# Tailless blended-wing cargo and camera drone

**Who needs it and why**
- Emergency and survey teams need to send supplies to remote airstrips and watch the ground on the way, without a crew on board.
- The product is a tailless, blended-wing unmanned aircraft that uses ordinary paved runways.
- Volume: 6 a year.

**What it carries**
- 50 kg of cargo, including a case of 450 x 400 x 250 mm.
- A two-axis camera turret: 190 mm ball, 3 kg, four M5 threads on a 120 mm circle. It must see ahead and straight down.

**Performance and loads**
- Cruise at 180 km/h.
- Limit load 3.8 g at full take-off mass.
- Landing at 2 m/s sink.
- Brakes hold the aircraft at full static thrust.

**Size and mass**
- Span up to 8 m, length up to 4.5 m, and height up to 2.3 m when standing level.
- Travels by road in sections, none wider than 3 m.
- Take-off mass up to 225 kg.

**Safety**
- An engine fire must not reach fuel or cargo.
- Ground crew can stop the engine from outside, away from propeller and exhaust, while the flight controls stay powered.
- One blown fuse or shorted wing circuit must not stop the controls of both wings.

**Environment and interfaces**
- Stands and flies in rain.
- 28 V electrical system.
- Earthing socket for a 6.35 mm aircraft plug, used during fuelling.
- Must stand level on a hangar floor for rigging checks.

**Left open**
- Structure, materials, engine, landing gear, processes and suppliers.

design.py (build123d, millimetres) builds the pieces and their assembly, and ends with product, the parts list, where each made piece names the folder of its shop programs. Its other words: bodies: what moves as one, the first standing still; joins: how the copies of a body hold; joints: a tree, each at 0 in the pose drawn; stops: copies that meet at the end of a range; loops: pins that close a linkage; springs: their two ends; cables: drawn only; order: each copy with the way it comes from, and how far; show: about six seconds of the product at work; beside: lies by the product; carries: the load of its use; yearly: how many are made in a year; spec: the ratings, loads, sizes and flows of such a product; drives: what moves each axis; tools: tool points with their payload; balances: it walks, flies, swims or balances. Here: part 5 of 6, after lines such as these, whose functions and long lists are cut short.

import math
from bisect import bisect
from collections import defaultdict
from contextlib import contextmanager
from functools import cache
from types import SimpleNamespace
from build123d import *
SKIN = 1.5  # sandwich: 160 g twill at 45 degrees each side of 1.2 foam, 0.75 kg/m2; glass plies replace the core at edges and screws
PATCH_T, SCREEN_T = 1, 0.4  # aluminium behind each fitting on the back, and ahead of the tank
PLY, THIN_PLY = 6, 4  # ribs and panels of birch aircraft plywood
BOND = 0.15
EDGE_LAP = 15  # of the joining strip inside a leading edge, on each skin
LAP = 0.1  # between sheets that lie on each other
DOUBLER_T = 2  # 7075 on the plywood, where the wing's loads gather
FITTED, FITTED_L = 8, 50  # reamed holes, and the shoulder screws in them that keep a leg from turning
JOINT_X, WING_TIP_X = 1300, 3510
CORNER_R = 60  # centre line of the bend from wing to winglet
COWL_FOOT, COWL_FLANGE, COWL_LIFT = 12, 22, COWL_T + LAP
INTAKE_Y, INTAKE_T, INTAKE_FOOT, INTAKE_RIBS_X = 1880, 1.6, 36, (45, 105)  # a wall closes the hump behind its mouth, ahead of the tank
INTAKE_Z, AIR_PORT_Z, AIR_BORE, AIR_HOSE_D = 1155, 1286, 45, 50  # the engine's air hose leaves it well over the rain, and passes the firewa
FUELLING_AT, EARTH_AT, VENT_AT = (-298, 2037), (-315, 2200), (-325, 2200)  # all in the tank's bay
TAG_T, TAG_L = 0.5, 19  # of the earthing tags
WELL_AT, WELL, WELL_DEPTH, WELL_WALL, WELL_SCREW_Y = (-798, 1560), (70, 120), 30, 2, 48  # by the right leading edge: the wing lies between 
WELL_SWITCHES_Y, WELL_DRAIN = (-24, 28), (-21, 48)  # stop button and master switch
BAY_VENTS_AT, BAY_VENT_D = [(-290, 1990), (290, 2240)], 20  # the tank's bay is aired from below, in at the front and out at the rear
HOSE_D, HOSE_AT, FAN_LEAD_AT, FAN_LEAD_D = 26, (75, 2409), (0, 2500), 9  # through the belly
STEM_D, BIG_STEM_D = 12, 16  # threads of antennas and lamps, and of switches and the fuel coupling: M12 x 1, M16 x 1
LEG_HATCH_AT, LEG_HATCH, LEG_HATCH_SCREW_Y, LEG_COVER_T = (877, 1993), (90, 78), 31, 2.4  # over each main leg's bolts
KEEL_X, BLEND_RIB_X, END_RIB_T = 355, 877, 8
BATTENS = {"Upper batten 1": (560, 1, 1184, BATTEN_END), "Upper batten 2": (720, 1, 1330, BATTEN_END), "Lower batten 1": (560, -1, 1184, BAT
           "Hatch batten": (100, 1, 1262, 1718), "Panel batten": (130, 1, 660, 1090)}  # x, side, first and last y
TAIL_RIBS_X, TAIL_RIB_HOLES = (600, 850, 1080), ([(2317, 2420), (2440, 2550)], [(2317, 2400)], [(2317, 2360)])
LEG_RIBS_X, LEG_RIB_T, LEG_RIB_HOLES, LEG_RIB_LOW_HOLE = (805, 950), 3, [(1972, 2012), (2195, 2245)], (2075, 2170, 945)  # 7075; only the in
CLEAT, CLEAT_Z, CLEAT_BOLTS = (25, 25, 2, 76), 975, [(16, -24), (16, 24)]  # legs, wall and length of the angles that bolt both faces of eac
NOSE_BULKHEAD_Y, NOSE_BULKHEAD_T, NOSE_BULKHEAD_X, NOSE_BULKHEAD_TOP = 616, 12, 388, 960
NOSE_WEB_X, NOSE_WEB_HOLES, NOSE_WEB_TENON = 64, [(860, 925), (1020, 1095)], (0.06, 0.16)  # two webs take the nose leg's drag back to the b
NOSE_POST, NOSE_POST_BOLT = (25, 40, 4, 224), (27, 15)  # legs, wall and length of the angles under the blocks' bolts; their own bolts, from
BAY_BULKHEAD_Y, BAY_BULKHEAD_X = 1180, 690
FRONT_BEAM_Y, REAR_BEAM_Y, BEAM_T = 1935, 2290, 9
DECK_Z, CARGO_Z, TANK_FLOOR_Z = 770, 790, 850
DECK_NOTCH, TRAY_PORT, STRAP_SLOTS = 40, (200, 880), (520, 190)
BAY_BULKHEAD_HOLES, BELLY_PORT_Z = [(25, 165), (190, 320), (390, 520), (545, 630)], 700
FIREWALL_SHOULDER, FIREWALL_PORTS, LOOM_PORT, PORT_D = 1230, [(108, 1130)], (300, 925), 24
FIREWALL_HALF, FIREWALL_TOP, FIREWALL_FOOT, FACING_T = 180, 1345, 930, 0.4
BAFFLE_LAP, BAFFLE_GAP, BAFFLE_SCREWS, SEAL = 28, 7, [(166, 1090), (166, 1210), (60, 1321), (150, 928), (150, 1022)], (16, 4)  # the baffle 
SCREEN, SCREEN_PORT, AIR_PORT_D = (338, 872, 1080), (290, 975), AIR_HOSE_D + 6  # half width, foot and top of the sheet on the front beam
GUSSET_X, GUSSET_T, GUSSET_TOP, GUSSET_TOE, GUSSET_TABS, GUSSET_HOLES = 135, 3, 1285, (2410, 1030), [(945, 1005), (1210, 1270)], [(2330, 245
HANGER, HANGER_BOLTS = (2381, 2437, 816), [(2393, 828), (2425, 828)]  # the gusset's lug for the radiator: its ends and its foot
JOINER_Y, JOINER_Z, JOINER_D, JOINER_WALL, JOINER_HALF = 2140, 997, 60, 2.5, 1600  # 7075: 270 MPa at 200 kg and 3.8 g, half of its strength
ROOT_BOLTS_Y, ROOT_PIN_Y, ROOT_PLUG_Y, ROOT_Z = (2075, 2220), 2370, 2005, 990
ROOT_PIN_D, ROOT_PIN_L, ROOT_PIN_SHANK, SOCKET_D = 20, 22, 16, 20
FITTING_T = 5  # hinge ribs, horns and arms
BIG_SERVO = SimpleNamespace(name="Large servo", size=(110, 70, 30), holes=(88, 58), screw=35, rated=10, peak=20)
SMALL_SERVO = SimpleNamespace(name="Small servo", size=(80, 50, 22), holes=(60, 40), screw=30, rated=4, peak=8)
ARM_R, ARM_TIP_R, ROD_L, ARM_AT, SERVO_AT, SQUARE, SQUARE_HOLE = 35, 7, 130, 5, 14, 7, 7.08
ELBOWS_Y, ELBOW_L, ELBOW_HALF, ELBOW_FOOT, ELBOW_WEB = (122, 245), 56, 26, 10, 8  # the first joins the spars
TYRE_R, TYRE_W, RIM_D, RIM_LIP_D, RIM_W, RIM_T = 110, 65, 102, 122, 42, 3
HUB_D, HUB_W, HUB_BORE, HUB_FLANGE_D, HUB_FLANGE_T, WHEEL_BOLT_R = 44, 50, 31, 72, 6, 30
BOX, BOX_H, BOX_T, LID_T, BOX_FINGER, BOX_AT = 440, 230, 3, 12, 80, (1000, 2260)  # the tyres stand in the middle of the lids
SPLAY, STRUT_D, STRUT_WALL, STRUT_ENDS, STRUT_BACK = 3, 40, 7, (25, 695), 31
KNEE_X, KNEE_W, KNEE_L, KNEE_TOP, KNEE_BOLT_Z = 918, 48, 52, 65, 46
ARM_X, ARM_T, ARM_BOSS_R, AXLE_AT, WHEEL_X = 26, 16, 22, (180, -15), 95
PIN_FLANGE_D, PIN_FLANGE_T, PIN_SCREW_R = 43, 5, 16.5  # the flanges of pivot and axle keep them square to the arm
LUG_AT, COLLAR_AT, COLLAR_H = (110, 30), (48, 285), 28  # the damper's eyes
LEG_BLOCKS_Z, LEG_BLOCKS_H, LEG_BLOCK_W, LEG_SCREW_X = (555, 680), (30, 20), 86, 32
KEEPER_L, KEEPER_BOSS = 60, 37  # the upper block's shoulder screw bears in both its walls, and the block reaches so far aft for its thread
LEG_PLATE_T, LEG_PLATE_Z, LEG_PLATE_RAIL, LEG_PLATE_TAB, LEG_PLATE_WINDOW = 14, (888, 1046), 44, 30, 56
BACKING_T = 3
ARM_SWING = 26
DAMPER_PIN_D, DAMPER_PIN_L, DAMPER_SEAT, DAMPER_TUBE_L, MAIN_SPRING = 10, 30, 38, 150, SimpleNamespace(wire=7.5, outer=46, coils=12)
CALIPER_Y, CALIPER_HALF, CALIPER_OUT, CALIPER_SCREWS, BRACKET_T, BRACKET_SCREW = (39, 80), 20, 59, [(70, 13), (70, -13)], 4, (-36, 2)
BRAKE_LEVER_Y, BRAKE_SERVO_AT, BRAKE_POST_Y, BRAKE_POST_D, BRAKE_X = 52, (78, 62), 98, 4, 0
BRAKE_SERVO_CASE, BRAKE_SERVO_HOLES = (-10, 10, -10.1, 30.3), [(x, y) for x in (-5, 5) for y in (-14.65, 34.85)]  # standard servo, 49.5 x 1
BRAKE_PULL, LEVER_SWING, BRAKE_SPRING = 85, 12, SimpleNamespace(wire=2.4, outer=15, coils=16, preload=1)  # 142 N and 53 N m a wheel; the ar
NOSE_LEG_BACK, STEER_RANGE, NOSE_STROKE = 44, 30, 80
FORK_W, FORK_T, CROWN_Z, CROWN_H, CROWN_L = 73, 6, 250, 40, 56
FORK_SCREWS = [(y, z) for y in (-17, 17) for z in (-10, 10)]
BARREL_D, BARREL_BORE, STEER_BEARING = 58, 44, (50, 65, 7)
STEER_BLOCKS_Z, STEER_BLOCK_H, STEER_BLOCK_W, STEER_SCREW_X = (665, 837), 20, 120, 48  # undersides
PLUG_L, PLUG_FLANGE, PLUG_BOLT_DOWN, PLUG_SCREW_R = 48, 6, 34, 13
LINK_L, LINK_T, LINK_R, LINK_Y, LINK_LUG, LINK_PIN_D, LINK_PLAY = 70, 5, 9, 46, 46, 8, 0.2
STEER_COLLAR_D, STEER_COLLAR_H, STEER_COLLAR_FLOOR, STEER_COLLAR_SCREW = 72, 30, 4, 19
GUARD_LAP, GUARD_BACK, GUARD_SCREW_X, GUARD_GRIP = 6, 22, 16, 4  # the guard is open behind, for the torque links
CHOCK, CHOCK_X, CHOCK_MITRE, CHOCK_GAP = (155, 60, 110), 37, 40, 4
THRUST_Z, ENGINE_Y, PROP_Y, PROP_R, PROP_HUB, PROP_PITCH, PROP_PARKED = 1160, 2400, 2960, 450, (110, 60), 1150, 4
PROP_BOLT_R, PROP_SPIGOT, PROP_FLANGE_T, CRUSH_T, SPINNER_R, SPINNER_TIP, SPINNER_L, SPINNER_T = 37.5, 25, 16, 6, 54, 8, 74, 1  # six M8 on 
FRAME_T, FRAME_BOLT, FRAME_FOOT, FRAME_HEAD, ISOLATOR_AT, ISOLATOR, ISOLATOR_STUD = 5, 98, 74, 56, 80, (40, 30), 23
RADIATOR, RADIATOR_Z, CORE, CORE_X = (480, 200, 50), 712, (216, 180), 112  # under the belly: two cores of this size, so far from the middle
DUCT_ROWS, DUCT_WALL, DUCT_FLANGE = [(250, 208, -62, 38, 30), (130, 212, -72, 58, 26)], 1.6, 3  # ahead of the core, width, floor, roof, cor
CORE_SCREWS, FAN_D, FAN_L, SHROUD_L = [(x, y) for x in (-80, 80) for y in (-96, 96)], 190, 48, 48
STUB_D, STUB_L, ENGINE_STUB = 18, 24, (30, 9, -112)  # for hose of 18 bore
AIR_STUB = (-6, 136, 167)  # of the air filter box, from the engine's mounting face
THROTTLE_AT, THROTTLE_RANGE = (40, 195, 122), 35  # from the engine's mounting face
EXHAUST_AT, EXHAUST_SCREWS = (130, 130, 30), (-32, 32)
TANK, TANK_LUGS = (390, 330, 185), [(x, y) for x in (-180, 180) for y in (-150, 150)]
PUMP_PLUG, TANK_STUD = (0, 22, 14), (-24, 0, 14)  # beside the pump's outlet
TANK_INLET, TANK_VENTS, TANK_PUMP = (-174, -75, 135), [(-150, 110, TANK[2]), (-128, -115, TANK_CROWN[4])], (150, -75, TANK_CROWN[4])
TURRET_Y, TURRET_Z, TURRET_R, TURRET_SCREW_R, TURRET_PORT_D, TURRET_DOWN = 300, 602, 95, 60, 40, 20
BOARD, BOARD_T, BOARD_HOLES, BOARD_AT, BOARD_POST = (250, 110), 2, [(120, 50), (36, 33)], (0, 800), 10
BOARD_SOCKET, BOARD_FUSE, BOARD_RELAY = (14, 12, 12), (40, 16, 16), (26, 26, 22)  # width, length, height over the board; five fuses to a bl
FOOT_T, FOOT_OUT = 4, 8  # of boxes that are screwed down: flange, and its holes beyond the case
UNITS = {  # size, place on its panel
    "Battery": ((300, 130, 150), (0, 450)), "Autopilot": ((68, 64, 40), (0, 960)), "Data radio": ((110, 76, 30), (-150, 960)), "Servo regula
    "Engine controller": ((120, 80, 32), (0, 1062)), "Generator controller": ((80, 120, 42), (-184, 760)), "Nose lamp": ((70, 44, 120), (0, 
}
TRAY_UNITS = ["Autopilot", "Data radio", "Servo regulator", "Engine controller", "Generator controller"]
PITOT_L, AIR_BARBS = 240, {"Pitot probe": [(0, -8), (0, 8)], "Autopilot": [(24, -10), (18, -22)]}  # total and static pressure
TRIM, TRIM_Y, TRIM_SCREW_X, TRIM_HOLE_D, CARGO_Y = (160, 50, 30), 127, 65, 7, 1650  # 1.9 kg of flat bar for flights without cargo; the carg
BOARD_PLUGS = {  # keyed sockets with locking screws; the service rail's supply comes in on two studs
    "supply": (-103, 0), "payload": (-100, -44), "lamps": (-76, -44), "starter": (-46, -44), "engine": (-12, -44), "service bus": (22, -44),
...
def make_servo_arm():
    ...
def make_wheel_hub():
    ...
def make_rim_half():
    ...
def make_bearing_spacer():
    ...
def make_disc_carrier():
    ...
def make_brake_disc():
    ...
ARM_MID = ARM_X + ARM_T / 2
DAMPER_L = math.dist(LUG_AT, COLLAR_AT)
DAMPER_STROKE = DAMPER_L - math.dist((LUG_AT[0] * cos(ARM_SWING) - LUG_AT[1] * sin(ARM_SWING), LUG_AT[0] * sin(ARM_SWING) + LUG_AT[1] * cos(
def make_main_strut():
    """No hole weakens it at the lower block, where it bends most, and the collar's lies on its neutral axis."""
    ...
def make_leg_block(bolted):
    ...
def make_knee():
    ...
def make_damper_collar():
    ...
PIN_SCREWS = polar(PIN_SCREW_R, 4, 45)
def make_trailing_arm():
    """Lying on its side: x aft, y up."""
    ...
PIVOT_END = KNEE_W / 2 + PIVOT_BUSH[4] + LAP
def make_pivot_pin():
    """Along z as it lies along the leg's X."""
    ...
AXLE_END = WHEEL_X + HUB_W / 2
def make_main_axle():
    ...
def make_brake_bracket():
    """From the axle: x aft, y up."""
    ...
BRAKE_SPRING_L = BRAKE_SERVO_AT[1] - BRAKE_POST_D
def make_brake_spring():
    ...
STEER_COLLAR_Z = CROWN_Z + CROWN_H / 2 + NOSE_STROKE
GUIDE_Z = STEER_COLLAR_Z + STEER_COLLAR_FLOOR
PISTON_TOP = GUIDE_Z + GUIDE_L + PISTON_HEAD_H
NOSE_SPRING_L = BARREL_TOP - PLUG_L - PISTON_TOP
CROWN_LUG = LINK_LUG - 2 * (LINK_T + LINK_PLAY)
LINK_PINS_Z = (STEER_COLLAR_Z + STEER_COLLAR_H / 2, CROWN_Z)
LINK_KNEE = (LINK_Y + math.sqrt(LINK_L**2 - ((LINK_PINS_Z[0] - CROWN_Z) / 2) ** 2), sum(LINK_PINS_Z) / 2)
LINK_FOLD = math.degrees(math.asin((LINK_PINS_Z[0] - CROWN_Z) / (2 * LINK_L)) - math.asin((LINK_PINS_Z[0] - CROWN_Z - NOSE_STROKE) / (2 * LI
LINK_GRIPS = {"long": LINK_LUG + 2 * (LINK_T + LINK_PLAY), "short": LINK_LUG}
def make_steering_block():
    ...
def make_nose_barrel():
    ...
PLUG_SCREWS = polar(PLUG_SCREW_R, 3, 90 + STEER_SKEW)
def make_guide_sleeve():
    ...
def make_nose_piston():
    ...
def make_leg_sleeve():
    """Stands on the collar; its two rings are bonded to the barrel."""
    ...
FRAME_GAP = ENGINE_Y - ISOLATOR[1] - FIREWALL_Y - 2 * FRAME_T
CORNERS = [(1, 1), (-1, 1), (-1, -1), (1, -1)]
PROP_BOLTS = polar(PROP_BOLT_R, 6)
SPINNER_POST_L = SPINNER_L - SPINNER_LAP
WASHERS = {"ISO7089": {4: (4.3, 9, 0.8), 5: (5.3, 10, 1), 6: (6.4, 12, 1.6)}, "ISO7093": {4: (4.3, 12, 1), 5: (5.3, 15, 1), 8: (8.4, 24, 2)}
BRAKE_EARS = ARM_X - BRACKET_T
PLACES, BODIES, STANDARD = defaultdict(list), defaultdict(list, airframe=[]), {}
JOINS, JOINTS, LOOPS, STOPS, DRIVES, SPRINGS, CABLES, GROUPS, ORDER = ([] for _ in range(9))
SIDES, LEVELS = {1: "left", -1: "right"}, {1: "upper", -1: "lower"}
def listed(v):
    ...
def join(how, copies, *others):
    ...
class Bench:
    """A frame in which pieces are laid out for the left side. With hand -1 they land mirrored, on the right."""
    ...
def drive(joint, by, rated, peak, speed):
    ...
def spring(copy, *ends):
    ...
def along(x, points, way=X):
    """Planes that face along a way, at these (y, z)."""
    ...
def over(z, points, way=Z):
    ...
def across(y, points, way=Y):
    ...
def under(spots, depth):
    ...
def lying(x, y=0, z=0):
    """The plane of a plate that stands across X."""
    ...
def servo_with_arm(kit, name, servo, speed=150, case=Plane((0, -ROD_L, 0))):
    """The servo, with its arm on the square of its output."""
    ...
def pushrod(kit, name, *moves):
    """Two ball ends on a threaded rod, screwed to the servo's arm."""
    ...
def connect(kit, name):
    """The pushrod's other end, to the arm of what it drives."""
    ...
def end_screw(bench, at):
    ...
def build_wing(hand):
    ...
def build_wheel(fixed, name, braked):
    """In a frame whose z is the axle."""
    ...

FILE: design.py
def build_brake(axle, side):
    """In the frame of the axle: x aft, y up, z outboard."""
    lever = axle.joint(f"{side} brake lever", (BRAKE_LEVER_Y, 0, 0), Z, (0, LEVER_SWING), after={f"{side} brake": BRAKE_PULL})
    axle.step([axle.place("Caliper", flip="y"), lever.place("Caliper lever", Plane((BRAKE_LEVER_Y, 0, 0)), "y")], X * 70)
    axle.fit("ISO4762", (6, 16), over(BRAKE_EARS, CALIPER_SCREWS, -Z))
    at = Plane((*BRAKE_SERVO_AT, 0))
    horn = axle.joint(f"{side} brake", at.origin, Z, (0, BRAKE_PULL))
    drive(horn.body, axle.step([axle.place("Brake servo case", at), horn.place("Brake servo arm", at, "y")], Z * -50), 1.4, 2.9, 400)
    axle.at(at).fit("ISO4762", (4, 8), over(BRAKE_EARS - 2.5, BRAKE_SERVO_HOLES, -Z))
    ends = [(BRAKE_POST_Y, BRAKE_POST_D / 2 + y, BRAKE_X) for y in (0, BRAKE_SPRING_L)]
    spring(lever.put("Brake spring", facing(ends[0], Y), X * 30), (lever, ends[0]), (horn, ends[1]))


def build_main_leg(hand):
    leg, side = Bench(hand, LEG), SIDES[hand]
    with leg.aside("main leg", Z * -420):
        leg.put("Main strut", Plane((0, 0, STRUT_ENDS[0])))
        leg.plate("Damper collar", Plane((0, 0, COLLAR_AT[1])), Z * -320)
        with leg.aside("knee", Z * -70):
            knee = leg.put("Knee")
            join("press", leg.each("Pivot bush", [facing(way * (KNEE_W / 2), way) for way in (X, -X)], 25), knee)
        for z, way in ((KNEE_BOLT_Z, -Y), (COLLAR_AT[1], X)):
            nut = facing(Z * z - way * (KNEE_L / 2), -way)
            leg.each("Fitted screw", facing(Z * z + way * (KNEE_L / 2 - FITTED_L), way), FITTED_L + 20)
            leg.fit("ISO7089", 6, nut)
            leg.fit("ISO10511", 6, nut.offset(WASHERS["ISO7089"][6][2]))

        arm = leg.joint(f"{side} suspension", (0, 0, 0), X, (0, ARM_SWING))
        axle = arm.at(lying(0, *AXLE_AT))
        with leg.aside("trailing arm", X * 70):
            plate = arm.plate("Trailing arm", lying(ARM_MID))
            join("press", [arm.put("Pivot pin", lying(0), X * 80), axle.put("Main axle", Plane.XY, Z * 30)], plate)
            arm.fit("ISO4762", (5, 20), along(ARM_X + ARM_T + PIN_FLANGE_T, PIN_SCREWS))
            axle.plate("Brake bracket", Plane((0, 0, ARM_X - BRACKET_T / 2)), Z * -20)
            axle.fit("ISO7380", (8, 16), facing((0, 0, BRAKE_EARS), -Z))
            axle.fit("ISO4762", (6, 16), facing((*BRACKET_SCREW, BRAKE_EARS), -Z))
            with axle.aside("main wheel", Z * 90):
                build_wheel(axle.at(Plane((0, 0, WHEEL_X))), f"{side} wheel", braked=True)
            end_screw(axle, facing((0, 0, AXLE_END), Z))
            build_brake(axle, side)
        end_screw(arm, facing((-PIVOT_END, 0, 0), -X))

        low, high = Vector(ARM_MID, *LUG_AT), Vector(ARM_MID, *COLLAR_AT)
        line = Plane(low, x_dir=X, z_dir=high - low)
        body = arm.joint(f"{side} damper", low, X)
        shaft = body.joint(f"{side} damper stroke", low, -line.z_dir, (0, DAMPER_STROKE), "slide")
        shaft.loop("airframe", high, X)
        *halves, coil = leg.step([body.place("Damper tube", line), shaft.place("Damper rod", Plane(high, x_dir=X, z_dir=low - high)), body.place("Damper spring", line.offset(DAMPER_SEAT))], line.y_dir * 60)
        spring(coil, (body, line.offset(DAMPER_SEAT).origin), (shaft, line.offset(DAMPER_L - DAMPER_SEAT).origin))
        STOPS.extend({"joint": arm.body, "at": angle, "between": halves} for angle in (0, ARM_SWING))
        for bench, eye in ((body, low), (shaft, high)):
            bench.each("Shoulder screw", facing(eye - X * (DAMPER_PIN_L / 2), X), 50)
            bench.fit("ISO10511", 8, facing(eye - X * (DAMPER_PIN_L / 2), -X))
    leg.each("Long fitted screw", facing((0, KEEPER_L - STRUT_BACK, LEG_BLOCKS_Z[1]), -Y), KEEPER_L + LEG_PLATE_T + 14, Z * 150)


NOSE_LEG = Plane((0, NOSE_LEG_Y, 0))
STEER_SEATS = [Plane((0, 0, STEER_BLOCKS_Z[0])), Plane((0, 0, BARREL_TOP), x_dir=-X, z_dir=-Z)]


def link_pin(bench, size, y, z):
    grip = LINK_GRIPS[size]
    bench.put(f"{size} link pin".capitalize(), lying(-grip / 2, y, z), X * -(grip + 10))
    bench.put("E-clip", lying(grip / 2 + 1.5 * LAP, y, z), Y * -20)

def build_nose_leg():
    fixed = Bench(1, NOSE_LEG)
    barrel = fixed.joint("steering", (0, 0, STEER_BLOCKS_Z[0]), Z, (-STEER_RANGE, STEER_RANGE))
    piston = barrel.joint("nose strut", (0, 0, CROWN_Z), Z, (0, NOSE_STROKE), "slide")
    with fixed.aside("nose leg", Z * -360):
        head = piston.put("Nose piston")
        guide = barrel.put("Guide sleeve", Plane((0, 0, GUIDE_Z)), Z * -260)
        column = barrel.put("Nose barrel", Plane.XY, Z * 160)
        join("glue", [f"Steering bearing inner ring-{k}" for k in (1, 2)], column)  # retaining compound
        collar = barrel.put("Steering collar", Plane((0, 0, STEER_COLLAR_Z)), Z * -170)
        barrel.fit("ISO7380", (5, 12), [facing((side * STEER_COLLAR_D / 2, 0, STEER_COLLAR_Z + STEER_COLLAR_SCREW), X * side) for side in (1, -1)])
        join("glue", barrel.put("Leg sleeve", Plane.XY, Z * 500), column)
        with piston.aside("crown", Z * -150):
            crown = piston.put("Fork crown", Plane((0, 0, CROWN_Z)))
            piston.put("Piston guard", Plane.XY, Z * 60)
            piston.fit("ISO7380", (4, 10), across(-CROWN_L / 2 - GUARD_GRIP, mirrored([(GUARD_SCREW_X, CROWN_Z)]), -Y))
        fixed.step([piston.place("Nose damper tube"), barrel.place("Nose damper rod")], Z * 640)
        join("press", piston.put("Dowel", lying(-35, 0, CROWN_Z), X * 80), crown)
        for joint, end in (("nose strut", NOSE_STROKE), ("upper link", LINK_FOLD), ("lower link", -2 * LINK_FOLD)):
            STOPS.extend([{"joint": joint, "at": 0, "between": [head, guide]}, {"joint": joint, "at": end, "between": [crown, collar]}])
        for side in (1, -1):
            piston.plate("Fork plate", lying(side * (FORK_W + FORK_T) / 2), X * (20 * side))
            piston.fit("ISO7380", (6, 16), along(side * (FORK_W / 2 + FORK_T), [(y, CROWN_Z + z) for y, z in FORK_SCREWS], X * side))
        axle = piston.at(lying(0, 0, TYRE_R))
        with piston.aside("nose wheel", Z * -140):
            build_wheel(axle, "nose wheel", braked=False)
            axle.put("Nose axle", Plane.XY, Z * 80)
            axle.each("Axle spacer", [facing(way * (HUB_W / 2), way) for way in (Z, -Z)], 20)
        axle.fit("ISO7380", (8, 20), [facing(way * (FORK_W / 2 + FORK_T), way) for way in (Z, -Z)])

        top, knee, foot = Vector(0, LINK_Y, LINK_PINS_Z[0]), Vector(0, *LINK_KNEE), Vector(0, LINK_Y, LINK_PINS_Z[1])
        upper = barrel.joint("upper link", top, X, (0, LINK_FOLD))
        lower = upper.joint("lower link", knee, X, (-2 * LINK_FOLD, 0))
        lower.loop("nose strut", foot, X)
        for bench, pin, lug, size in ((lower, foot, CROWN_LUG, "short"), (upper, top, LINK_LUG, "long")):
            for side in (1, -1):
                bench.plate("Torque link", Plane(pin + X * (side * (lug / 2 + LINK_PLAY + LINK_T / 2)), x_dir=knee - pin, z_dir=X), X * (20 * side))
            link_pin(bench, size, pin.Y, pin.Z)
        upper.put("Link spacer", lying(-(CROWN_LUG + LINK_PLAY) / 2, *LINK_KNEE), Y * 30)
        link_pin(upper, "long", *LINK_KNEE)
    ends = [(0, 0, PISTON_TOP), (0, 0, PISTON_TOP + NOSE_SPRING_L)]
    spring(barrel.put("Nose spring", Plane(ends[0]), Z * 400), (piston, ends[0]), (barrel, ends[1]))
    barrel.put("Top plug", Plane((0, 0, BARREL_TOP)), Z * 60)
    barrel.bolt(6, 60, [facing((-STEER_BEARING[0] / 2, 0, BARREL_TOP - PLUG_BOLT_DOWN), -X)], STEER_BEARING[0])
    kit = Bench(1, STEER_LINKAGE)
    kit.at(body="steering").plate("Steering arm", lying(ARM_AT + FITTING_T / 2), X * -20)
    barrel.fit("ISO4762", (5, 16), over(BARREL_TOP + PLUG_FLANGE + FITTING_T, PLUG_SCREWS))
    pushrod(kit, "steering", X * -30)
    connect(kit, "steering")


# Body


def build_leg_mount(half):
    """The leg's blocks on a plate between two ribs, which cleats bolt to both beams. Gives the ribs."""
    leg, wall = half.at(LEG), CLEAT[2]
    with half.aside("leg mount", Y * 40):
        plate = half.plate("Leg plate", LEG_PLATE.plane)
        leg.step([leg.place(name, Plane((0, 0, z), x_dir=-X, z_dir=Z)) for name, z in zip(("Lower leg block", "Leg block"), LEG_BLOCKS_Z)], Y * 30)
        leg.fit("ISO4762", (8, 30), across(-STRUT_BACK - LEG_PLATE_T, LEG_BOLTS, -Y))
        ribs = [half.plate(f"Leg rib {k}", web.plane, X * (30 * way)) for k, (web, way) in enumerate(zip(LEG_RIBS, (-1, 1)), 1)]
        for leg_rib, x, out in zip(ribs, LEG_RIBS_X, (-1, 1)):
            cleats = [half.plate("Leg cleat", Plane((x + side * LEG_RIB_T / 2, y, CLEAT_Z), x_dir=X * side, z_dir=Z * (side * way)), X * (20 * side)) for y, way in CLEAT_FACES for side in (1, -1)]
            join("glue", cleats, leg_rib)
            half.bolt(5, 16, along(x + out * (LEG_RIB_T / 2 + wall), CLEAT_RIB_BOLTS, X * out), LEG_RIB_T + 2 * wall)
    join("glue", ribs, plate)
    half.bolt_on_wood(5, 20, across(FRONT_BEAM_Y - BEAM_T / 2, CLEAT_BEAM_BOLTS, -Y), BEAM_T + wall)
    return ribs


def faced(bench, name, web, sheet_name, sheet, move):
    """A plywood web with its stainless sheet bonded on."""
    with bench.aside(name.lower(), move):
        plywood = bench.plate(name, web.plane)
        join("glue", bench.plate(sheet_name, sheet.plane, (sheet.plane.origin - web.plane.origin).normalized() * 20), plywood)
    return plywood


def build_frame(bench):
    """Gives what is bonded to the upper (1) and to the lower (-1) skin."""
    both = [Bench(1), Bench(-1)]
    with bench.aside("nose bulkhead"):
        members = [bench.plate("Nose bulkhead", NOSE_BULKHEAD.plane)]
        for seat in STEER_SEATS:
            fixed = Bench(1, NOSE_LEG).at(seat)
            with bench.aside("steering block", Y * -30):
                housing = fixed.put("Steering block")
                join("press", fixed.step([fixed.place("Steering bearing outer ring"), fixed.at(body="steering").place("Steering bearing inner ring")], Z * -20)[0], housing)
        angles = [half.plate("Nose post", Plane(NOSE_POST_AT, x_dir=-X, z_dir=-Z), Y * 20) for half in both]
        bench.fit("ISO4762", (8, 30), across(NOSE_POST_AT.Y + NOSE_POST[2], STEER_BOLTS))
        with bench.aside("servo", Y * -50):
            servo_with_arm(Bench(1, STEER_LINKAGE), "steering", BIG_SERVO, 60, Plane(STEER_LINKAGE.location.inverse() * STEER_SERVO.location))
        Bench(1, STEER_SERVO).bolt(4, 50, over(-BIG_SERVO.size[2] / 2, servo_holes(BIG_SERVO), -Z), BIG_SERVO.size[2] + NOSE_BULKHEAD_T, "ISO7093")
        nose_webs = [half.plate("Nose web", NOSE_WEB.plane, Y * 60) for half in both]
        for half, post, web in zip(both, angles, nose_webs):
            half.bolt_on_wood(5, 20, along(NOSE_WEB_X + PLY / 2, NOSE_WEB_BOLTS), PLY + NOSE_POST[2])
            join("glue", post, web, members[0])
    with bench.aside("nose deck", Y * -200):
        deck = bench.plate("Nose deck", Plane((0, 0, DECK_Z)))
        join("press", bench.each("Tee nut M5", over(DECK_Z - PLY / 2, unit_holes("Battery") + TRIM_SCREWS, -Z), 15), deck)
        join("press", bench.each("Tee nut M4", over(DECK_Z - PLY / 2, unit_holes("Nose lamp") + unit_holes("Pitot probe"), -Z), 15), deck)
    join("glue", deck, members[0])
    with bench.aside("avionics tray", Y * 40):
        floors = [bench.plate("Avionics tray", Plane((0, 0, DECK_Z)))]
        join("press", bench.each("Tee nut M4", over(DECK_Z - PLY / 2, [p for name in TRAY_UNITS for p in unit_holes(name)], -Z), 15), floors[0])
        posts = [(BOARD_AT[0] + x, BOARD_AT[1] + y) for x, y in board_holes()]
        bench.each("Standoff", over(DECK_Z + PLY / 2, posts), 10)
        bench.fit("ISO4762", (3, 10), over(DECK_Z - PLY / 2, posts, -Z))
    members.append(bench.plate("Bay bulkhead", BAY_BULKHEAD.plane, Y * 40))
    join("glue", nose_webs, floors[0], *members)
    with bench.aside("cargo floor", Y * 40):
        floors.append(bench.plate("Cargo floor", Plane((0, 0, CARGO_Z))))
        bearer = bench.plate("Floor bearer", BEARER.plane, Z * -20)
    members.append(bench.plate("Front beam", FRONT_BEAM.plane, Y * 40))
    join("glue", bench.plate("Tank screen", TANK_SCREEN.plane, Y * 20), members[-1])
    bench.each("Loom grommet", across(FRONT_BEAM_Y + BEAM_T / 2 + SCREEN_T, mirrored([SCREEN_PORT])), 10)
    ribs = [half.plate("Blend rib", BLEND_RIB.plane, Y * -40) for half in both]
    join("glue", ribs, members[-1])
    leg_ribs = [leg_rib for half in both for leg_rib in build_leg_mount(half)]
    with bench.aside("tank floor", Y * 40):
        floors.append(bench.plate("Tank floor", Plane((0, 0, TANK_FLOOR_Z))))
        lugs = [(x, TANK_Y + y) for x, y in TANK_LUGS]
        join("press", bench.each("Tee nut M5", over(TANK_FLOOR_Z - PLY / 2, lugs, -Z), 15), floors[-1])
    members.append(bench.plate("Rear beam", REAR_BEAM.plane, Y * 40))
    doublers = [half.plate("Beam doubler", BEAM_DOUBLER.plane, Y * 20) for half in both]
    for half in both:
        half.bolt(5, 22, across(REAR_BEAM_Y + BEAM_T / 2 + DOUBLER_T, CLEAT_BEAM_BOLTS), DOUBLER_T + BEAM_T + CLEAT[2])
    facing_sheet = bench.plate("Firewall facing", FACING.plane, Y * 20)
    bushes = bench.each("Firewall bush", across(FIREWALL_Y, FIREWALL_PORTS + mirrored([LOOM_PORT])), 20) + bench.each("Air hose bush", across(FIREWALL_Y, [(0, AIR_PORT_Z)]), 20)
    gussets = [half.plate("Gusset", GUSSET.plane, Y * 30) for half in both]
    join("glue", [*doublers, facing_sheet, *bushes, *gussets], members[-1])
    for floor, front, rear in zip(floors, members, members[1:]):
        join("glue", floor, front, rear)
    keels = [faced(half, "Keel", KEEL, "Keel facing", KEEL_FACING, Z * 520) for half in both]
    members.append(faced(bench, "Tail former", TAIL_FORMER, "Tail facing", TAIL_FACING, Z * -150))
    join("glue", keels, *members)
    join("glue", gussets, members[-1])
    join("glue", keels, floors[1], bearer)
    join("glue", bearer, floors[1])
    ends = [half.plate("Body end rib", END_RIB.plane, X * 30) for half in both]
    join("glue", ends + leg_ribs, *members[2:4])
    JOINS.extend([doubler, end, "glue"] for doubler, end in zip(doublers, ends))
    for half in both:
        socket = facing((JOINT_X, ROOT_PLUG_Y, ROOT_Z), X)
        half.each("Root socket", socket, 30)
        half.fit("ISO4035", SOCKET_D, under([socket], END_RIB_T))
    tails = [[half.plate(f"Tail rib {k}", tail_rib(k).plane, Y * 40) for k in range(1, len(TAIL_RIBS_X) + 1)] for half in both]
    for row, doubler in zip(tails, doublers):
        join("glue", row, doubler)
    lands = {1: tails[0] + tails[1], -1: [members[0], bearer]}
    for s, level in LEVELS.items():
        flanges = [half.put(f"{SIDES[half.hand]} {level} keel flange".capitalize(), KEEL.plane, Z * (60 * s)) for half in both]
        flanges.append(bench.put(f"{level} beam flange".capitalize(), FRONT_BEAM.plane, Z * (60 * s)))
        JOINS.extend([flange, web, "glue"] for flange, web in zip(flanges, [*keels, members[2]]))
        lands[s] += flanges + keels + members[1:] + ribs + ends
    return lands


def back_up(bench, name, spots, skin, depth=SKIN + BOND):
    """Doublers or nut plates, bonded inside a laminate."""
    join("glue", bench.each(name, under(spots, depth), 10), skin)


def on_skin(bench, name, spots, d=STEM_D, grip=SKIN + LAP, earthed=False):
    """A unit on a threaded stem, with its nut inside."""
    bench.each(name, spots, 35)
    if earthed:
        bench.each(f"Earth tag M{d}", under(spots, grip), 35)
    bench.fit("ISO4035", d, under(spots, grip + TAG_T * earthed))


def stiffen(names, skin):
    for name in names:
        join("glue", [Bench(hand).plate(name, batten(name).plane, Z * (-40 * BATTENS[name][1])) for hand in SIDES], skin)


def build_body_skin(bench, side):
    skin = bench.put(f"{LEVELS[side]} body skin".capitalize())
    stiffen([name for name in BATTENS if name.lower().startswith(LEVELS[side])], skin)
    return skin


def build_sill(bench, name, spots, move):
    with bench.aside("sill", move):
        sill = bench.put(name)
        back_up(bench, "Round nut plate", spots, sill, LINING[1] + BOND)
    return sill


def screw_down(bench, name, *moves):
    bench.put(name, Plane((*UNITS[name][1], DECK_Z + PLY / 2)), *moves)
    feet = over(DECK_Z + PLY / 2 + FOOT_T, unit_holes(name))
    if name == "Battery":
        bench.fit("ISO7089", 5, feet)
        bench.fit("ISO4762", (5, 12), [foot.offset(1) for foot in feet])
    else:
        bench.fit("ISO4762", (4, 10), feet)


ENGINE = Plane((0, ENGINE_Y, THRUST_Z))
THROTTLE_LINKAGE = Plane(ENGINE.origin + Vector(THROTTLE_AT), x_dir=-X, z_dir=-Z)
PROPELLER = Plane((0, PROP_Y, THRUST_Z), x_dir=(cos(PROP_PARKED), 0, sin(PROP_PARKED)), z_dir=Y)
RADIATOR_AT = Plane((0, HOSE_AT[1], RADIATOR_Z), x_dir=X, z_dir=-Y)


def build_cooler(bench):
    cooler = bench.at(RADIATOR_AT)
    with bench.aside("cooler", Z * -150):
        cooler.put("Radiator")
        fronts, rears = ([Plane(X * x + way * (RADIATOR[2] / 2), x_dir=X * way.Z, z_dir=way) for x in (CORE_X, -CORE_X)] for way in (Z, -Z))
        cooler.each("Fan shroud", rears, 30)
        for name, faces, length in (("Radiator duct", fronts, 12), ("Cooling fan", [face.offset(SHROUD_L) for face in rears], SHROUD_L + 12)):
            cooler.each(name, faces, 30)
            cooler.fit("ISO4762", (4, length), [facing(face.from_local_coords((x, y, DUCT_FLANGE)), face.z_dir) for face in faces for x, y in CORE_SCREWS])
    for side in (1, -1):
        bench.bolt(6, 16, along(side * (GUSSET_X + GUSSET_T / 2 + 3), HANGER_BOLTS, X * side), GUSSET_T + 3)


def build_baffle(bench):
    with bench.aside("baffle", Z * 340):
        baffle = bench.plate("Firewall baffle", BAFFLE.plane)
        join("glue", bench.plate("Firewall seal", BAFFLE.plane, Z * 330), baffle)
    grip = BEAM_T + 2 * FACING_T
    bench.bolt(4, 16, across(FIREWALL_Y - grip, mirrored(BAFFLE_SCREWS), -Y), grip)


def build_intake(bench, skin):
    with bench.aside("intake wall", Z * 60):
        wall = bench.plate("Intake wall", INTAKE_WALL.plane)
        join("glue", bench.plate("Intake seal", INTAKE_WALL.plane, Z * 120), wall)
    join("glue", wall, skin)


def build_engine(bench):
    wall, engine, kit = bench.at(Plane((0, FIREWALL_Y, THRUST_Z))), bench.at(ENGINE), Bench(1, THROTTLE_LINKAGE)
    with bench.aside("engine frame", Y * 20, Z * 300):
        rings = [wall.plate("Firewall ring", beam(FRAME_T / 2, 0).plane)]
        tubes = []
        for a, b in CORNERS:
            foot, head = Vector(a * FRAME_FOOT, FRAME_T, b * FRAME_FOOT), Vector(a * FRAME_HEAD, FRAME_T + FRAME_GAP, b * FRAME_HEAD)
            way = (head - foot).normalized()
            tubes.append(wall.put("Frame tube", Plane(foot, x_dir=Y - way * way.Y, z_dir=way), Y * 20))
        rings.append(wall.plate("Engine ring", beam(1.5 * FRAME_T + FRAME_GAP, 0).plane, Y * 20))
        join("weld", tubes, *rings)
    heads = across(-FACING_T - BEAM_T, FRAME_BOLTS, -Y)  # low heads on the tank's side, so that it lifts out past them
    wall.fit("ISO7093", 8, heads)
    wall.fit("ISO7380", (8, 30), [head.offset(WASHERS["ISO7093"][8][2]) for head in heads])
    wall.fit("ISO10511", 8, across(FRAME_T, FRAME_BOLTS))

    shaft = bench.joint("propeller", PROPELLER.origin, Y).at(PROPELLER)
    lever = kit.joint("throttle", (0, 0, 0), X, (-THROTTLE_RANGE, THROTTLE_RANGE))
    feet = [(a * ISOLATOR_AT, b * ISOLATOR_AT) for a, b in CORNERS]
    with bench.aside("engine", Y * 90, Z * 300):
        drive("propeller", engine.step([engine.place("Engine"), shaft.place("Propeller shaft"), lever.place("Throttle lever")])[:2], 85, 90, 27000)
        engine.each("Isolator", across(0, feet, -Y), 30)
        with kit.aside("servo", Z * -30):
            servo_with_arm(kit, "throttle", SMALL_SERVO)
        kit.fit("ISO4762", (4, 30), over(-SMALL_SERVO.size[2] / 2, [(x, y - ROD_L) for x, y in servo_holes(SMALL_SERVO)], -Z))
        pushrod(kit, "throttle", X * -30)
        connect(kit, "throttle")
        port = engine.at(Plane(EXHAUST_AT))
        port.put("Silencer", Plane.XY, X * 60)
        port.fit("ISO4762", (8, 20), along(6, [(y, 0) for y in EXHAUST_SCREWS]))
    for side in (1, -1):
        engine.fit("ISO10511", 8, across(-ISOLATOR[1] - FRAME_T, [foot for foot in feet if foot[0] * side > 0], -Y), X * (40 * side), Z * 300)

    face = PROP_HUB[1] + CRUSH_T
    shaft.put("Propeller", Plane.XY, Z * 40)
    with shaft.aside("crush plate", Z * 30):
        shaft.plate("Crush plate", Plane((0, 0, face - CRUSH_T / 2)))
        shaft.put("Spinner post", Plane((0, 0, face)), Z * 20)
        shaft.fit("ISO4762", (6, 16), facing((0, 0, PROP_HUB[1]), -Z))
    shaft.fit("ISO4762", (8, 80), over(face, PROP_BOLTS))
    shaft.put("Spinner", facing((0, 0, face + SPINNER_POST_L), -Z), Z * (SPINNER_L + 10))
    shaft.fit("ISO7380", (6, 12), facing((0, 0, face + SPINNER_POST_L + SPINNER_T), Z))


def build_turret(bench):
    base = bench.at(Plane((0, TURRET_Y, TURRET_Z)))
    yoke = base.joint("camera pan", (0, 0, 0), Z)
    ball = yoke.joint("camera tilt", (0, 0, 0), X, (-10 - TURRET_DOWN, 90 - TURRET_DOWN))
    parts = base.step([base.place("Turret base"), yoke.place("Turret yoke"), ball.place("Turret ball")], Z * -220)
    drive("camera pan", parts[:2], 1, 2, 60)
    drive("camera tilt", parts[1:], 1, 2, 60)
    top = DECK_Z + PLY / 2 - TURRET_Z
    base.plate("Turret ring", Plane((0, 0, top + BACKING_T / 2)), Z * 400)
    base.fit("ISO4762", (5, 20), over(top + BACKING_T, polar(TURRET_SCREW_R, 4, 45)))


def build_stands():
    """The boxes and the chock are no part of the aircraft: its tyres only stand on and against them."""
    for hand in (1, -1):
        box = Bench(hand, Plane((*BOX_AT, 0)))
        with box.aside("box", Y * BOX):
            sides = [box.plate("Box side", Plane(out * ((BOX - BOX_T) / 2), x_dir=Z.cross(out), z_dir=out), out * 30) for out in (Vector(p) for p in polar(1, 4))]
            join("glue", sides, box.plate("Box lid", Plane((0, 0, BOX_H - LID_T / 2)), Z * 30))
    reach = (TYRE_R + CHOCK_GAP - (TYRE_R - CHOCK[2] / 2) * sin(CHOCK_MITRE)) / cos(CHOCK_MITRE)
    Bench().put("Chock", Plane((CHOCK_X, NOSE_LEG_Y - reach, CHOCK[2] / 2)), Y * -100)


def build_aircraft():
    bench = Bench()
    with bench.aside("lower skin"):
        lower = build_body_skin(bench, -1)
        for name, spots in zip(GROMMETS, (HOSE_SPOTS, [FAN_LEAD_SPOT, WELL_DRAIN_SPOT])):
            bench.each(name, spots, 10)
        on_skin(bench, "Blade antenna", BELLY_SPOTS[:1])
        on_skin(bench, "Altimeter", BELLY_SPOTS[1:2])
        on_skin(bench, "Fuel vent", BELLY_SPOTS[2:], earthed=True)
        on_skin(bench, "Bay vent", BAY_VENT_SPOTS, BAY_VENT_D)
    with bench.aside("frame", Z * 600):
        lands = build_frame(bench)
    strips = [Bench(hand).put(f"{side} body edge strip".capitalize(), BODY.swept(EDGE_SECTIONS), Z * 100) for hand, side in SIDES.items()]
    strips.append(build_sill(bench, "Nose sill", NOSE_SPOTS, Z * 400))
    for hand in (1, -1):
        build_main_leg(hand)
    build_nose_leg()
    with bench.aside("upper skin", Z * 600):
        upper = build_body_skin(bench, 1)
        join("glue", build_sill(bench, "Hatch sill", HATCH_SPOTS, Z * -400), upper)
        back_up(bench, "Long nut plate", COWL_SPOTS + LEG_HATCH_SPOTS + WELL_SPOTS, upper, SKIN + LAP)
        back_up(bench, "Antenna doubler", [*GNSS_SPOTS, EARTH_SPOT], upper)
        back_up(bench, "Switch doubler", [FUELLING_SPOT], upper)
        on_skin(bench, "Satellite antenna", GNSS_SPOTS, STEM_D, DOUBLED)
        on_skin(bench, "Earth socket", [EARTH_SPOT], STEM_D, DOUBLED)
        on_skin(bench, "Fuel coupling", [FUELLING_SPOT], BIG_STEM_D, DOUBLED, earthed=True)
        join("glue", [bench.put(f"{side} light strip".capitalize(), Plane.XY, Z * 30 - Y * 30) for side in SIDES.values()], upper)
    join("glue", lands[1] + strips, upper)
    join("glue", lands[-1] + strips + [upper], lower)
    screw_down(bench, "Pitot probe", Y * (PITOT_L + 120), Z * 400)
    screw_down(bench, "Nose lamp", Z * 400)
    build_baffle(bench)
    build_cooler(bench)
    build_engine(bench)
    build_intake(bench, upper)

    bench.put("Fuel tank", Plane((0, TANK_Y, TANK_FLOOR_Z + PLY / 2)), Z * 600)
    lugs = over(TANK_FLOOR_Z + PLY / 2 + FOOT_T, [(x, TANK_Y + y) for x, y in TANK_LUGS])
    bench.fit("ISO7093", 5, lugs, Z * 300)
    bench.fit("ISO4762", (5, 12), [lug.offset(WASHERS["ISO7093"][5][2]) for lug in lugs], Z * 300)
    build_turret(bench)
    screw_down(bench, "Battery", Z * 400)
    bench.put("Trim weight", Plane((0, TRIM_Y, DECK_Z + PLY / 2)), Z * 300)
    seats = over(DECK_Z + PLY / 2 + TRIM[2], TRIM_SCREWS)
    bench.fit("ISO7093", 5, seats)
    bench.fit("ISO4762", (5, TRIM[2] + 10), [seat.offset(WASHERS["ISO7093"][5][2]) for seat in seats])
    board = DECK_Z + PLY / 2 + BOARD_POST
    bench.put("Distribution board", Plane((*BOARD_AT, board)), Z * 400)
    bench.fit("ISO4762", (3, 6), over(board + BOARD_T, [(BOARD_AT[0] + x, BOARD_AT[1] + y) for x, y in board_holes()]))
    for name in TRAY_UNITS:
        screw_down(bench, name, Z * 400)
    bench.put("Wing joiner", facing((-JOINER_HALF, JOINER_Y, JOINER_Z), X), X * (JOINER_HALF + JOINT_X + 20))
    for hand in (1, -1):
        build_wing(hand)

    with bench.aside("nose panel", Z * 300):
        panel = bench.put("Nose panel")
        stiffen(["Panel batten"], panel)
        join("glue", bench.put("Lamp window", WINDOW_PLANE, WINDOW_PLANE.z_dir * -60), panel)
    bench.fit("ISO7380", (4, 8), NOSE_SPOTS)
    with bench.aside("cargo hatch", Z * 100):
        stiffen(["Hatch batten"], bench.put("Cargo hatch"))
    bench.fit("ISO7380", (4, 8), HATCH_SPOTS)
    for side in SIDES.values():
        bench.put(f"{side} leg cover".capitalize(), Plane.XY, Z * 40)
    with bench.aside("switch well", Z * 90):
        bench.put("Switch well")
        for name, spot in zip(("Stop button", "Master switch"), WELL_SWITCH_SPOTS):
            on_skin(bench, name, [spot], BIG_STEM_D, WELL_WALL)
    bench.fit("ISO7380", (4, 10), [spot.offset(LAP + LEG_COVER_T) for spot in LEG_HATCH_SPOTS + WELL_SPOTS])
    bench.put("Cowling", Plane.XY, Z * 420)
    seats = [spot.offset(COWL_LIFT) for spot in COWL_SPOTS]
    bench.fit("ISO7093", 4, seats)
    bench.fit("ISO7380", (4, 10), [seat.offset(WASHERS["ISO7093"][4][2]) for seat in seats])
    build_stands()


build_aircraft()


# ---------------------------------------------------------------- Cables and hoses


def cable(d, *points, finish="black rubber"):
    """Points lie on the airframe, unless they are given as (body, point)."""
    bodies, points = zip(*[p if isinstance(p[0], str) else ("airframe", p) for p in [tuple(p) for p in points]])
    points = [Vector(p) for p in points]
    legs = [(b - a).normalized() for a, b in zip(points, points[1:])]
    ways = [legs[0], *[(a + b).normalized() for a, b in zip(legs, legs[1:])], legs[-1]]
    CABLES.append({"d": d, "finish": finish, "through": [[body, listed(p), listed(way)] for body, p, way in zip(bodies, points, ways)]})


def plug(name, rise=40):
    x, y = BOARD_PLUGS[name]
    foot = Vector(BOARD_AT[0] + x, BOARD_AT[1] + y, DECK_Z + PLY / 2 + BOARD_POST + BOARD_T + BOARD_SOCKET[2])
    return [foot, foot + Z * rise]

def socket(name, x=0, y=0, rise=30):
    (_, _, h), at = UNITS[name]
    foot = Vector(at[0] + x, at[1] + y, DECK_Z + PLY / 2 + h + 10)
    return [foot + Z * rise, foot]


def pass_through(web, k, way, along=0, up=0, hand=1, reach=25):
    """Through a lightening hole: way is 1 along the web's normal, and -1 against it."""
    eye = web.eye(k, along, up)
    return [Bench(hand).point(eye + web.plane.z_dir * (s * way * reach)) for s in (-1, 1)]


def servo_lead(kit, servo):
    gland = Vector(SERVO_AT + servo.size[1] / 2, -ROD_L - servo.size[0] / 2 - 3, 0)
    return [kit.point(gland - Y * 16), kit.point(gland)]


def stem_end(spot, depth=14):
    return [spot.offset(-depth).origin, spot.offset(-depth - 20).origin]


def lay_side(hand):
    side, p = SIDES[hand], Bench(hand).point
    via = lambda *args, **shift: pass_through(*args, hand=hand, **shift)
    outward = lambda shift: [*via(KEEL, 1, 1, along=shift), *via(BAY_BULKHEAD, 2, -1, along=-shift), p(600 - shift, 1600, 950)]
    root = Vector(JOINT_X, ROOT_PLUG_Y, ROOT_Z)
    cable(9, *plug(f"{side} wing"), p(220, 930, 900), *outward(0), *via(BLEND_RIB, 1, 1), *via(FRONT_BEAM, 4, -1), p(root - X * 110), p(root - X * (END_RIB_T + 14)))

    inner = [p(root + X * 52), p(root + X * 80), p(1440, JOINER_Y - 60, 1022), p(1490, JOINER_Y, 1040), p(1530, JOINER_Y + 70, 1020), *via(WING.ribs[0], 1, 1, reach=15)]
    inner += [q for web in WING.ribs[1:4] for q in via(web, 1, 1, reach=15)]
    cable(7, *inner, *servo_lead(Bench(hand).at(WING.linkage), BIG_SERVO))
    on = [q + Y * 10 for q in inner[2:]] + [p(WING.linkage.from_local_coords((SERVO_AT + 60, -ROD_L - 105, 0)))] + [q for web in WING.ribs[4:] for q in via(web, 1, 1, reach=15)]
    loom, winglet = WING.loom(WING_TIP_X), Bench(-hand, UPRIGHT)
    bend = [Bench(hand, CORNER).point(on_bend(a, CORNER_R, WINGLET.loom(0).Y)) for a in (0, 45, 90)]
    cable(6, *inner[:2], *on, p(loom - X * 40), *bend, winglet.point(WINGLET.loom(0) + X * 30), winglet.point(WINGLET.linkage.from_local_coords((10, -ROD_L - 75, 0))), *servo_lead(winglet.at(WINGLET.linkage), SMALL_SERVO))
    a = WING.spar.meets(WING.tip_rib) - 60
    front, lamp = WING.loom_holes()[1], Bench(hand, CORNER)
    cable(3, *inner[:2], *[q + Y * 8 for q in on[:-1]], on[-1] - Y * 8, *[p(WING.spar.at(a, WING.spar.middle(a), w)) for w in (-25, 12)], p(front - X * 14), p(front + X * 8),
          *[lamp.point(on_bend(45, CORNER_R, ELBOWS_Y[0] + y)) for y in (-25, 25)], *[lamp.point(q) for q in stem_end(TIP_LAMP)[::-1]])

    leg, arm = Bench(hand, LEG).point, f"{side} suspension"
    exit_z = (STRUT_EXIT - LEG.origin).length
    down = [*via(FRONT_BEAM, 3, -1, along=40), *via(LEG_RIBS[0], 0, 1, reach=15), leg(-40, -70, exit_z + 30), leg(-28, -42, exit_z + 7), leg(-18, -19, exit_z + 2), leg(-17, -17, exit_z - 40),
            leg(-19, -17, COLLAR_AT[1] + 60), leg(-25, -24, COLLAR_AT[1]), leg(-23, -2, 190), leg(-16, 24, 120)]
    case = Vector(ARM_X - 9, AXLE_AT[0] + BRAKE_SERVO_AT[0] + BRAKE_SERVO_CASE[0], AXLE_AT[1] + BRAKE_SERVO_AT[1] + 10)
    cable(4, *socket("Servo regulator", 4 * hand)[::-1], p(240, 1010, 880), *outward(20), *down, (arm, leg(-8, 70, 70)), (arm, leg(0, 130, 52)), (arm, leg(case - Y * 25)), (arm, leg(case)))

    strip = STRIP_SPOTS[hand < 0]
    cable(3, *plug("lamps", 30), p(200, 790, 880), *via(KEEL, 0, 1), p(430, 1000, 930), *via(BAY_BULKHEAD, 3, -1), strip.offset(-60).origin, strip.offset(-15).origin, strip.origin)
    cable(3, *stem_end(GNSS_SPOTS[hand < 0]), p(470, 1500, 1010), *via(BAY_BULKHEAD, 2, 1, up=25), *via(KEEL, 1, -1, along=-40), p(120, 990, 900), *socket("Autopilot", 5 * hand))


def to_engine_bay(hand, up, aside=0):
    """Beside the cargo bay and the tank, through the screen, the firewall and a gusset."""
    via, p = lambda *args, **shift: pass_through(*args, hand=hand, **shift), Bench(hand).point
    way = [*via(BAY_BULKHEAD, 1, -1), p(320, 1300, 1000), p(320, 1780, 990), *[p(SCREEN_PORT[0], FRONT_BEAM_Y + y, SCREEN_PORT[1]) for y in (-15, 20)], p(LOOM_PORT[0], 2060, LOOM_PORT[1]),
           *[p(LOOM_PORT[0], REAR_BEAM_Y + y, LOOM_PORT[1]) for y in (-25, 25)], p(240, 2375, 935), *via(GUSSET, 0, -1, along=-20)]
    return [point + Vector(aside, 0, up) for point in way]


def lay_cables():
    for hand in SIDES:
        lay_side(hand)
    forward = lambda hand, **shift: pass_through(NOSE_BULKHEAD, 0, 1, hand=hand, **shift)
    cable(13, *socket("Generator controller", 0, -4, 45)[::-1], *forward(-1), (-150, 520, 965), *socket("Battery", rise=45))
    cable(11, *plug("supply", 60), *socket("Generator controller", 4, 0, 40))
    for hand, side in SIDES.items():
        cable(5, *plug(f"{side} supply", 75), *forward(hand, along=-25, up=10), (150 * hand, 520, 950), *socket("Battery", 9 * hand, 0, 30))
    cable(4, *plug("starter", 50), (-100, 850, 885), *socket("Generator controller", 0, 6))
    turret = lambda shift: [*forward(-1, along=20, up=shift), (-220, 420, 850 + shift), (-120, 340, 840 + shift), (0, TURRET_Y + shift / 2, 830), (0, TURRET_Y + shift / 2, DECK_Z - PLY / 2 + 12)]
    cable(5, *plug("payload"), (-120, 690, 860), *turret(-7))
    cable(6, *socket("Data radio", 0, -5)[::-1], (-245, 850, 880), (-250, 700, 875), *turret(7))
    lamp = Vector(UNITS["Nose lamp"][0][0] / 2, UNITS["Nose lamp"][1][1], DECK_Z + 40)
    cable(3, *plug("lamps"), *forward(1, along=20), (210, 400, 830), lamp + Vector(40, 40, 0), lamp)
    for k, (start, end) in enumerate(zip(AIR_BARBS["Autopilot"], AIR_BARBS["Pitot probe"])):
        way = [Vector(150, 880, 915), *forward(1, along=20, up=22), Vector(195, 420, 868), Vector(125, 190, 850), Vector(92, 104, 845), Vector(45, 78, 845)]
        cable(5, *socket("Autopilot", *start, 45 - 10 * k)[::-1], *[p - Z * (7 * k) for p in way], *socket("Pitot probe", *end, 24 - 6 * k), finish="clear")
    gland = STEER_SERVO.from_local_coords((SERVO_AT + BIG_SERVO.size[1] / 2, -BIG_SERVO.size[0] / 2 - 3, 0))
    cable(6, *plug("steering"), *forward(1, along=-10, up=-15)[:1], (245, 600, 835), gland + Vector(25, -6, 0), gland)
    for name, x in (("right bus", -5), ("service bus", 0), ("left bus", 5)):
        cable(5, *plug(name, 60), (4 * x, 905, 880), *socket("Autopilot", x, -5))
    cable(3, *plug("radio", 50), (-90, 910, 865), *socket("Data radio", 0, 5))
    cable(4, *socket("Autopilot", -4, 5)[::-1], (-75, 965, 868), *socket("Data radio", 4))
    cable(5, *plug("brakes", 30), *socket("Servo regulator", 0, -5))
    cable(6, *plug("engine", 70), (70, 1000, 870), *socket("Engine controller", 4))
    cable(4, *stem_end(BELLY_SPOTS[0]), *pass_through(NOSE_WEB, 0, 1, hand=-1), (-TRAY_PORT[0], TRAY_PORT[1], DECK_Z - 40), (-TRAY_PORT[0], TRAY_PORT[1], DECK_Z + 40), *socket("Data radio", -4))
    to_tray = [(0, 1250, 680), *[(0, BAY_BULKHEAD_Y + y, BELLY_PORT_Z) for y in (20, -20)], *pass_through(NOSE_WEB, 1, 1), (TRAY_PORT[0] - 20, TRAY_PORT[1] + 40, DECK_Z - 45), (*TRAY_PORT, DECK_Z - 15), (*TRAY_PORT, DECK_Z + 40)]
    cable(3, *stem_end(BELLY_SPOTS[1]), *to_tray, *socket("Autopilot", 4, 5))
    cable(3, *stem_end(BELLY_SPOTS[1]), *[Vector(p) - Vector(3, 3, 0) for p in to_tray], (100, 875, 850), *plug("height")[::-1])
    inward = lambda shift: [(shift - 620, 1400, 950), *pass_through(BAY_BULKHEAD, 2, 1, along=-shift, up=-25, hand=-1), *pass_through(KEEL, 1, -1, along=shift, up=-25, hand=-1)]
    cable(4, *stem_end(STOP_SPOT, 28), *inward(0), (-150, 900, 930), (40, 810, 905), *plug("stop", 60)[::-1])
    cable(3, *stem_end(MASTER_SPOT, 28), *inward(20), (-290, 850, 900), *forward(-1, along=-20, up=25), (-160, 560, 975), *socket("Battery", 0, 8, 45))
    drain = WELL_FLOOR.from_local_coords((*WELL_DRAIN, -14))
    cable(FAN_LEAD_D - 0.2, drain, drain - Z * 40, *[WELL_DRAIN_SPOT.offset(z).origin for z in (-50, -10, 3)], finish="clear")

    e = Bench(1, ENGINE).point
    for hand, d, start in ((-1, 13, socket("Generator controller", -4, 0, 45)[::-1]), (1, 8, socket("Engine controller", -4)[::-1])):
        cable(d, *start, *to_engine_bay(hand, -2), Bench(hand).point(45, 2355, 1000), e(20 * hand, -48, -90), e(20 * hand, -48, -39))
    for hand in SIDES:
        motor = Bench(hand, RADIATOR_AT).point(CORE_X, 0, -RADIATOR[2] / 2 - SHROUD_L - FAN_L - 8)
        cable(4, *plug("fans", 70), (160, 960, 935), *to_engine_bay(1, 4.5, 2.2 * hand), (30, 2455, 915), *[FAN_LEAD_SPOT.offset(z).origin + X * (2.1 * hand) for z in (-20, 20)], motor + Vector(-50 * hand, 25, 60), motor + Y * 15, motor)
    cable(4, e(1, -12, 44), e(1, -14, 80), e(1, -10, 112), *servo_lead(Bench(1, THROTTLE_LINKAGE), SMALL_SERVO))

    # Fuel comes in by the dry-break coupling and leaves by the pump; the two vents meet in a loop before they go down to the belly
    tank, [(port_x, low)] = Bench(1, Plane((0, TANK_Y, TANK_FLOOR_Z + PLY / 2))).point, FIREWALL_PORTS
    inlet, pump, (vent, front_vent) = tank(TANK_INLET) - X * 16, tank(TANK_PUMP) + Z * 16, [tank(at) + Z * 12 for at in TANK_VENTS]
    cable(14, *stem_end(FUELLING_SPOT, 28), inlet + Vector(-94, 0, 16), inlet - X * 55, inlet)
    cable(8, front_vent, front_vent + Z * 15, front_vent + Vector(-8, 45, 40), vent + Vector(-3, -27, 50))
    cable(8, vent, *[vent + Vector(p) for p in ((0, 0, 25), (-3, -27, 50), (-10, -55, 25), (-35, -60, -2), (-100, -45, -4), (-150, -28, -30))], (*VENT_AT, 960), *stem_end(BELLY_SPOTS[2])[::-1])
    to_engine = {8: [e(116, -45, -15), e(122, -15, 40), e(112, 0, 112), e(66, 60, 135), e(60, 140, 135), e(26, THROTTLE_AT[1] - 5, 100)], 4: [e(90, -52, -18), e(44, -48, -5)]}
    for d, shift, start in ((8, -2, pump), (4, 5, tank(TANK_PUMP) + Vector(PUMP_PLUG))):
        cable(d, start, start + Z * 20, pump + Vector(shift - 10, 50, 50), *[(port_x + shift, REAR_BEAM_Y + y, low) for y in (-25, 25)], *to_engine[d])
    for hand, spot in zip(SIDES, HOSE_SPOTS):
        top, foot = Bench(hand, ENGINE).point(ENGINE_STUB), Bench(hand, RADIATOR_AT).point(HOSE_AT[0], RADIATOR[1] / 2 + STUB_L, 0)
        cable(HOSE_D, foot, spot.origin + Z * 15, top - Z * 20, top, finish="blue silicone")

    # Bonding leads join the earthing socket to coupling, vent, tank and engine, and so to the supply's minus
    earth, stud = stem_end(EARTH_SPOT), tank(TANK_PUMP) + Vector(TANK_STUD)
    tail = lambda spot, grip: [spot.from_local_coords((TAG_L + x, 0, -grip - TAG_T - z)) for x, z in ((14, 9), (0, 1.5))]
    cable(3, *earth, (-270, 2195, 1045), (-245, 2140, 1050), (-245, 2070, 1062), *tail(FUELLING_SPOT, DOUBLED), finish="green plastic")
    cable(3, *earth, (-335, 2220, 980), (-335, 2225, 880), (-300, 2215, 860), *tail(VENT_SPOT, SKIN + LAP), finish="green plastic")
    cable(3, *earth, (-270, 2215, 1042), (-200, 2205, 1050), (-120, 2150, 1060), (60, 2070, 1105), stud + Z * 15, stud, finish="green plastic")
    cable(3, stud, stud + Z * 15, pump + Vector(-25, 50, 58), *[(port_x + 2, REAR_BEAM_Y + y, low + 6) for y in (-25, 25)], e(90, -52, -8), e(44, -48, 3), finish="green plastic")

    # The engine breathes from the hump's mouth, by a corrugated stainless hose that no fire burns through
    stub, box = Vector(0, INTAKE_Y + INTAKE_T / 2 + STUB_L, INTAKE_Z), e(AIR_STUB)
    cable(AIR_HOSE_D, stub, stub + Y * 30, *[(0, REAR_BEAM_Y + y, AIR_PORT_Z + z) for y, z in ((-100, -12), (-40, -1), (-8, 0), (8, 0), (30, 1), (70, 14))], box - Vector(0, 120, 5), box - Y * 70, box, finish="stainless steel")


lay_cables()


def copies(name, piece):
    return [place * piece for place in PLACES[name]]


if __name__ == "__main__":
    assembly = Compound(children=[
        *copies("Lower body skin", make_body_skin(-1)),  # Lower body skin
        *copies("Upper batten 1", make_batten("Upper batten 1")),  # Upper batten 1
        *copies("Upper batten 2", make_batten("Upper batten 2")),  # Upper batten 2
        *copies("Lower batten 1", make_batten("Lower batten 1")),  # Lower batten 1
        *copies("Lower batten 2", make_batten("Lower batten 2")),  # Lower batten 2
        *copies("Hatch batten", make_batten("Hatch batten")),  # Hatch batten
        *copies("Panel batten", make_batten("Panel batten")),  # Panel batten
        *copies("Nose bulkhead", make_nose_bulkhead()),  # Nose bulkhead
        *copies("Steering block", make_steering_block()),  # Steering block
        *copies("Nose post", make_nose_post()),  # Nose post
        *copies("Nose web", make_nose_web()),  # Nose web
        *copies("Servo arm", make_servo_arm()),  # Servo arm
        *copies("Nose deck", make_nose_deck()),  # Nose deck
        *copies("Trim weight", make_trim_weight()),  # Trim weight
        *copies("Avionics tray", make_avionics_tray()),  # Avionics tray
        *copies("Bay bulkhead", make_bay_bulkhead()),  # Bay bulkhead
        *copies("Cargo floor", make_cargo_floor()),  # Cargo floor
        *copies("Floor bearer", make_floor_bearer()),  # Floor bearer
        *copies("Front beam", make_front_beam()),  # Front beam
        *copies("Blend rib", make_blend_rib()),  # Blend rib
        *copies("Leg plate", make_leg_plate()),  # Leg plate
        *copies("Leg block", make_leg_block(bolted=True)),  # Leg block
        *copies("Lower leg block", make_leg_block(bolted=False)),  # Lower leg block
        *copies("Leg rib 1", make_leg_rib(1)),  # Leg rib 1
        *copies("Leg rib 2", make_leg_rib(2)),  # Leg rib 2
        *copies("Leg cleat", make_leg_cleat()),  # Leg cleat
        *copies("Tank floor", make_tank_floor()),  # Tank floor
        *copies("Rear beam", make_rear_beam()),  # Rear beam
        *copies("Beam doubler", make_beam_doubler()),  # Beam doubler
        *copies("Firewall facing", make_firewall_facing()),  # Firewall facing
        *copies("Keel facing", make_keel_facing()),  # Keel facing
        *copies("Tail facing", make_tail_facing()),  # Tail facing
        *copies("Tank screen", make_tank_screen()),  # Tank screen
        *copies("Firewall baffle", make_firewall_baffle()),  # Firewall baffle
        *copies("Firewall seal", make_edge_seal(BAFFLE)),  # Firewall seal
        *copies("Intake wall", make_intake_wall()),  # Intake wall
        *copies("Intake seal", make_edge_seal(INTAKE_WALL)),  # Intake seal
        *copies("Gusset", make_gusset()),  # Gusset
        *copies("Keel", make_keel()),  # Keel
        *copies("Tail former", make_tail_former()),  # Tail former
        *copies("Tail rib 1", make_tail_rib(1)),  # Tail rib 1
        *copies("Tail rib 2", make_tail_rib(2)),  # Tail rib 2
        *copies("Tail rib 3", make_tail_rib(3)),  # Tail rib 3
        *copies("Body end rib", make_body_end_rib()),  # Body end rib
        *copies("Left body edge strip", make_edge_strip(BODY, EDGE_SECTIONS, EDGE_LAP, 1)),  # Left body edge strip
        *copies("Right body edge strip", make_edge_strip(BODY, EDGE_SECTIONS, EDGE_LAP, -1)),  # Right body edge strip
        *copies("Left upper keel flange", KEEL_FLANGE.make(1, 1)),  # Left upper keel flange
        *copies("Left lower keel flange", KEEL_FLANGE.make(-1, 1)),  # Left lower keel flange
        *copies("Right upper keel flange", KEEL_FLANGE.make(1, -1)),  # Right upper keel flange
        *copies("Right lower keel flange", KEEL_FLANGE.make(-1, -1)),  # Right lower keel flange
        *copies("Upper beam flange", BEAM_FLANGE.make(1)),  # Upper beam flange
        *copies("Lower beam flange", BEAM_FLANGE.make(-1)),  # Lower beam flange
        *copies("Main strut", make_main_strut()),  # Main strut
        *copies("Damper collar", make_damper_collar()),  # Damper collar
        *copies("Knee", make_knee()),  # Knee
        *copies("Trailing arm", make_trailing_arm()),  # Trailing arm
        *copies("Pivot pin", make_pivot_pin()),  # Pivot pin
        *copies("Main axle", make_main_axle()),  # Main axle
        *copies("Brake bracket", make_brake_bracket()),  # Brake bracket
        *copies("Wheel hub", make_wheel_hub()),  # Wheel hub
        *copies("Bearing spacer", make_bearing_spacer()),  # Bearing spacer
        *copies("Rim half", make_rim_half()),  # Rim half
        *copies("Disc carrier", make_disc_carrier()),  # Disc carrier
        *copies("Brake disc", make_brake_disc()),  # Brake disc
        *copies("Brake spring", make_brake_spring()),  # Brake spring
        *copies("Nose piston", make_nose_piston()),  # Nose piston
        *copies("Guide sleeve", make_guide_sleeve()),  # Guide sleeve
        *copies("Nose barrel", make_nose_barrel()),  # Nose barrel
        *copies("Leg sleeve", make_leg_sleeve()),  # Leg sleeve
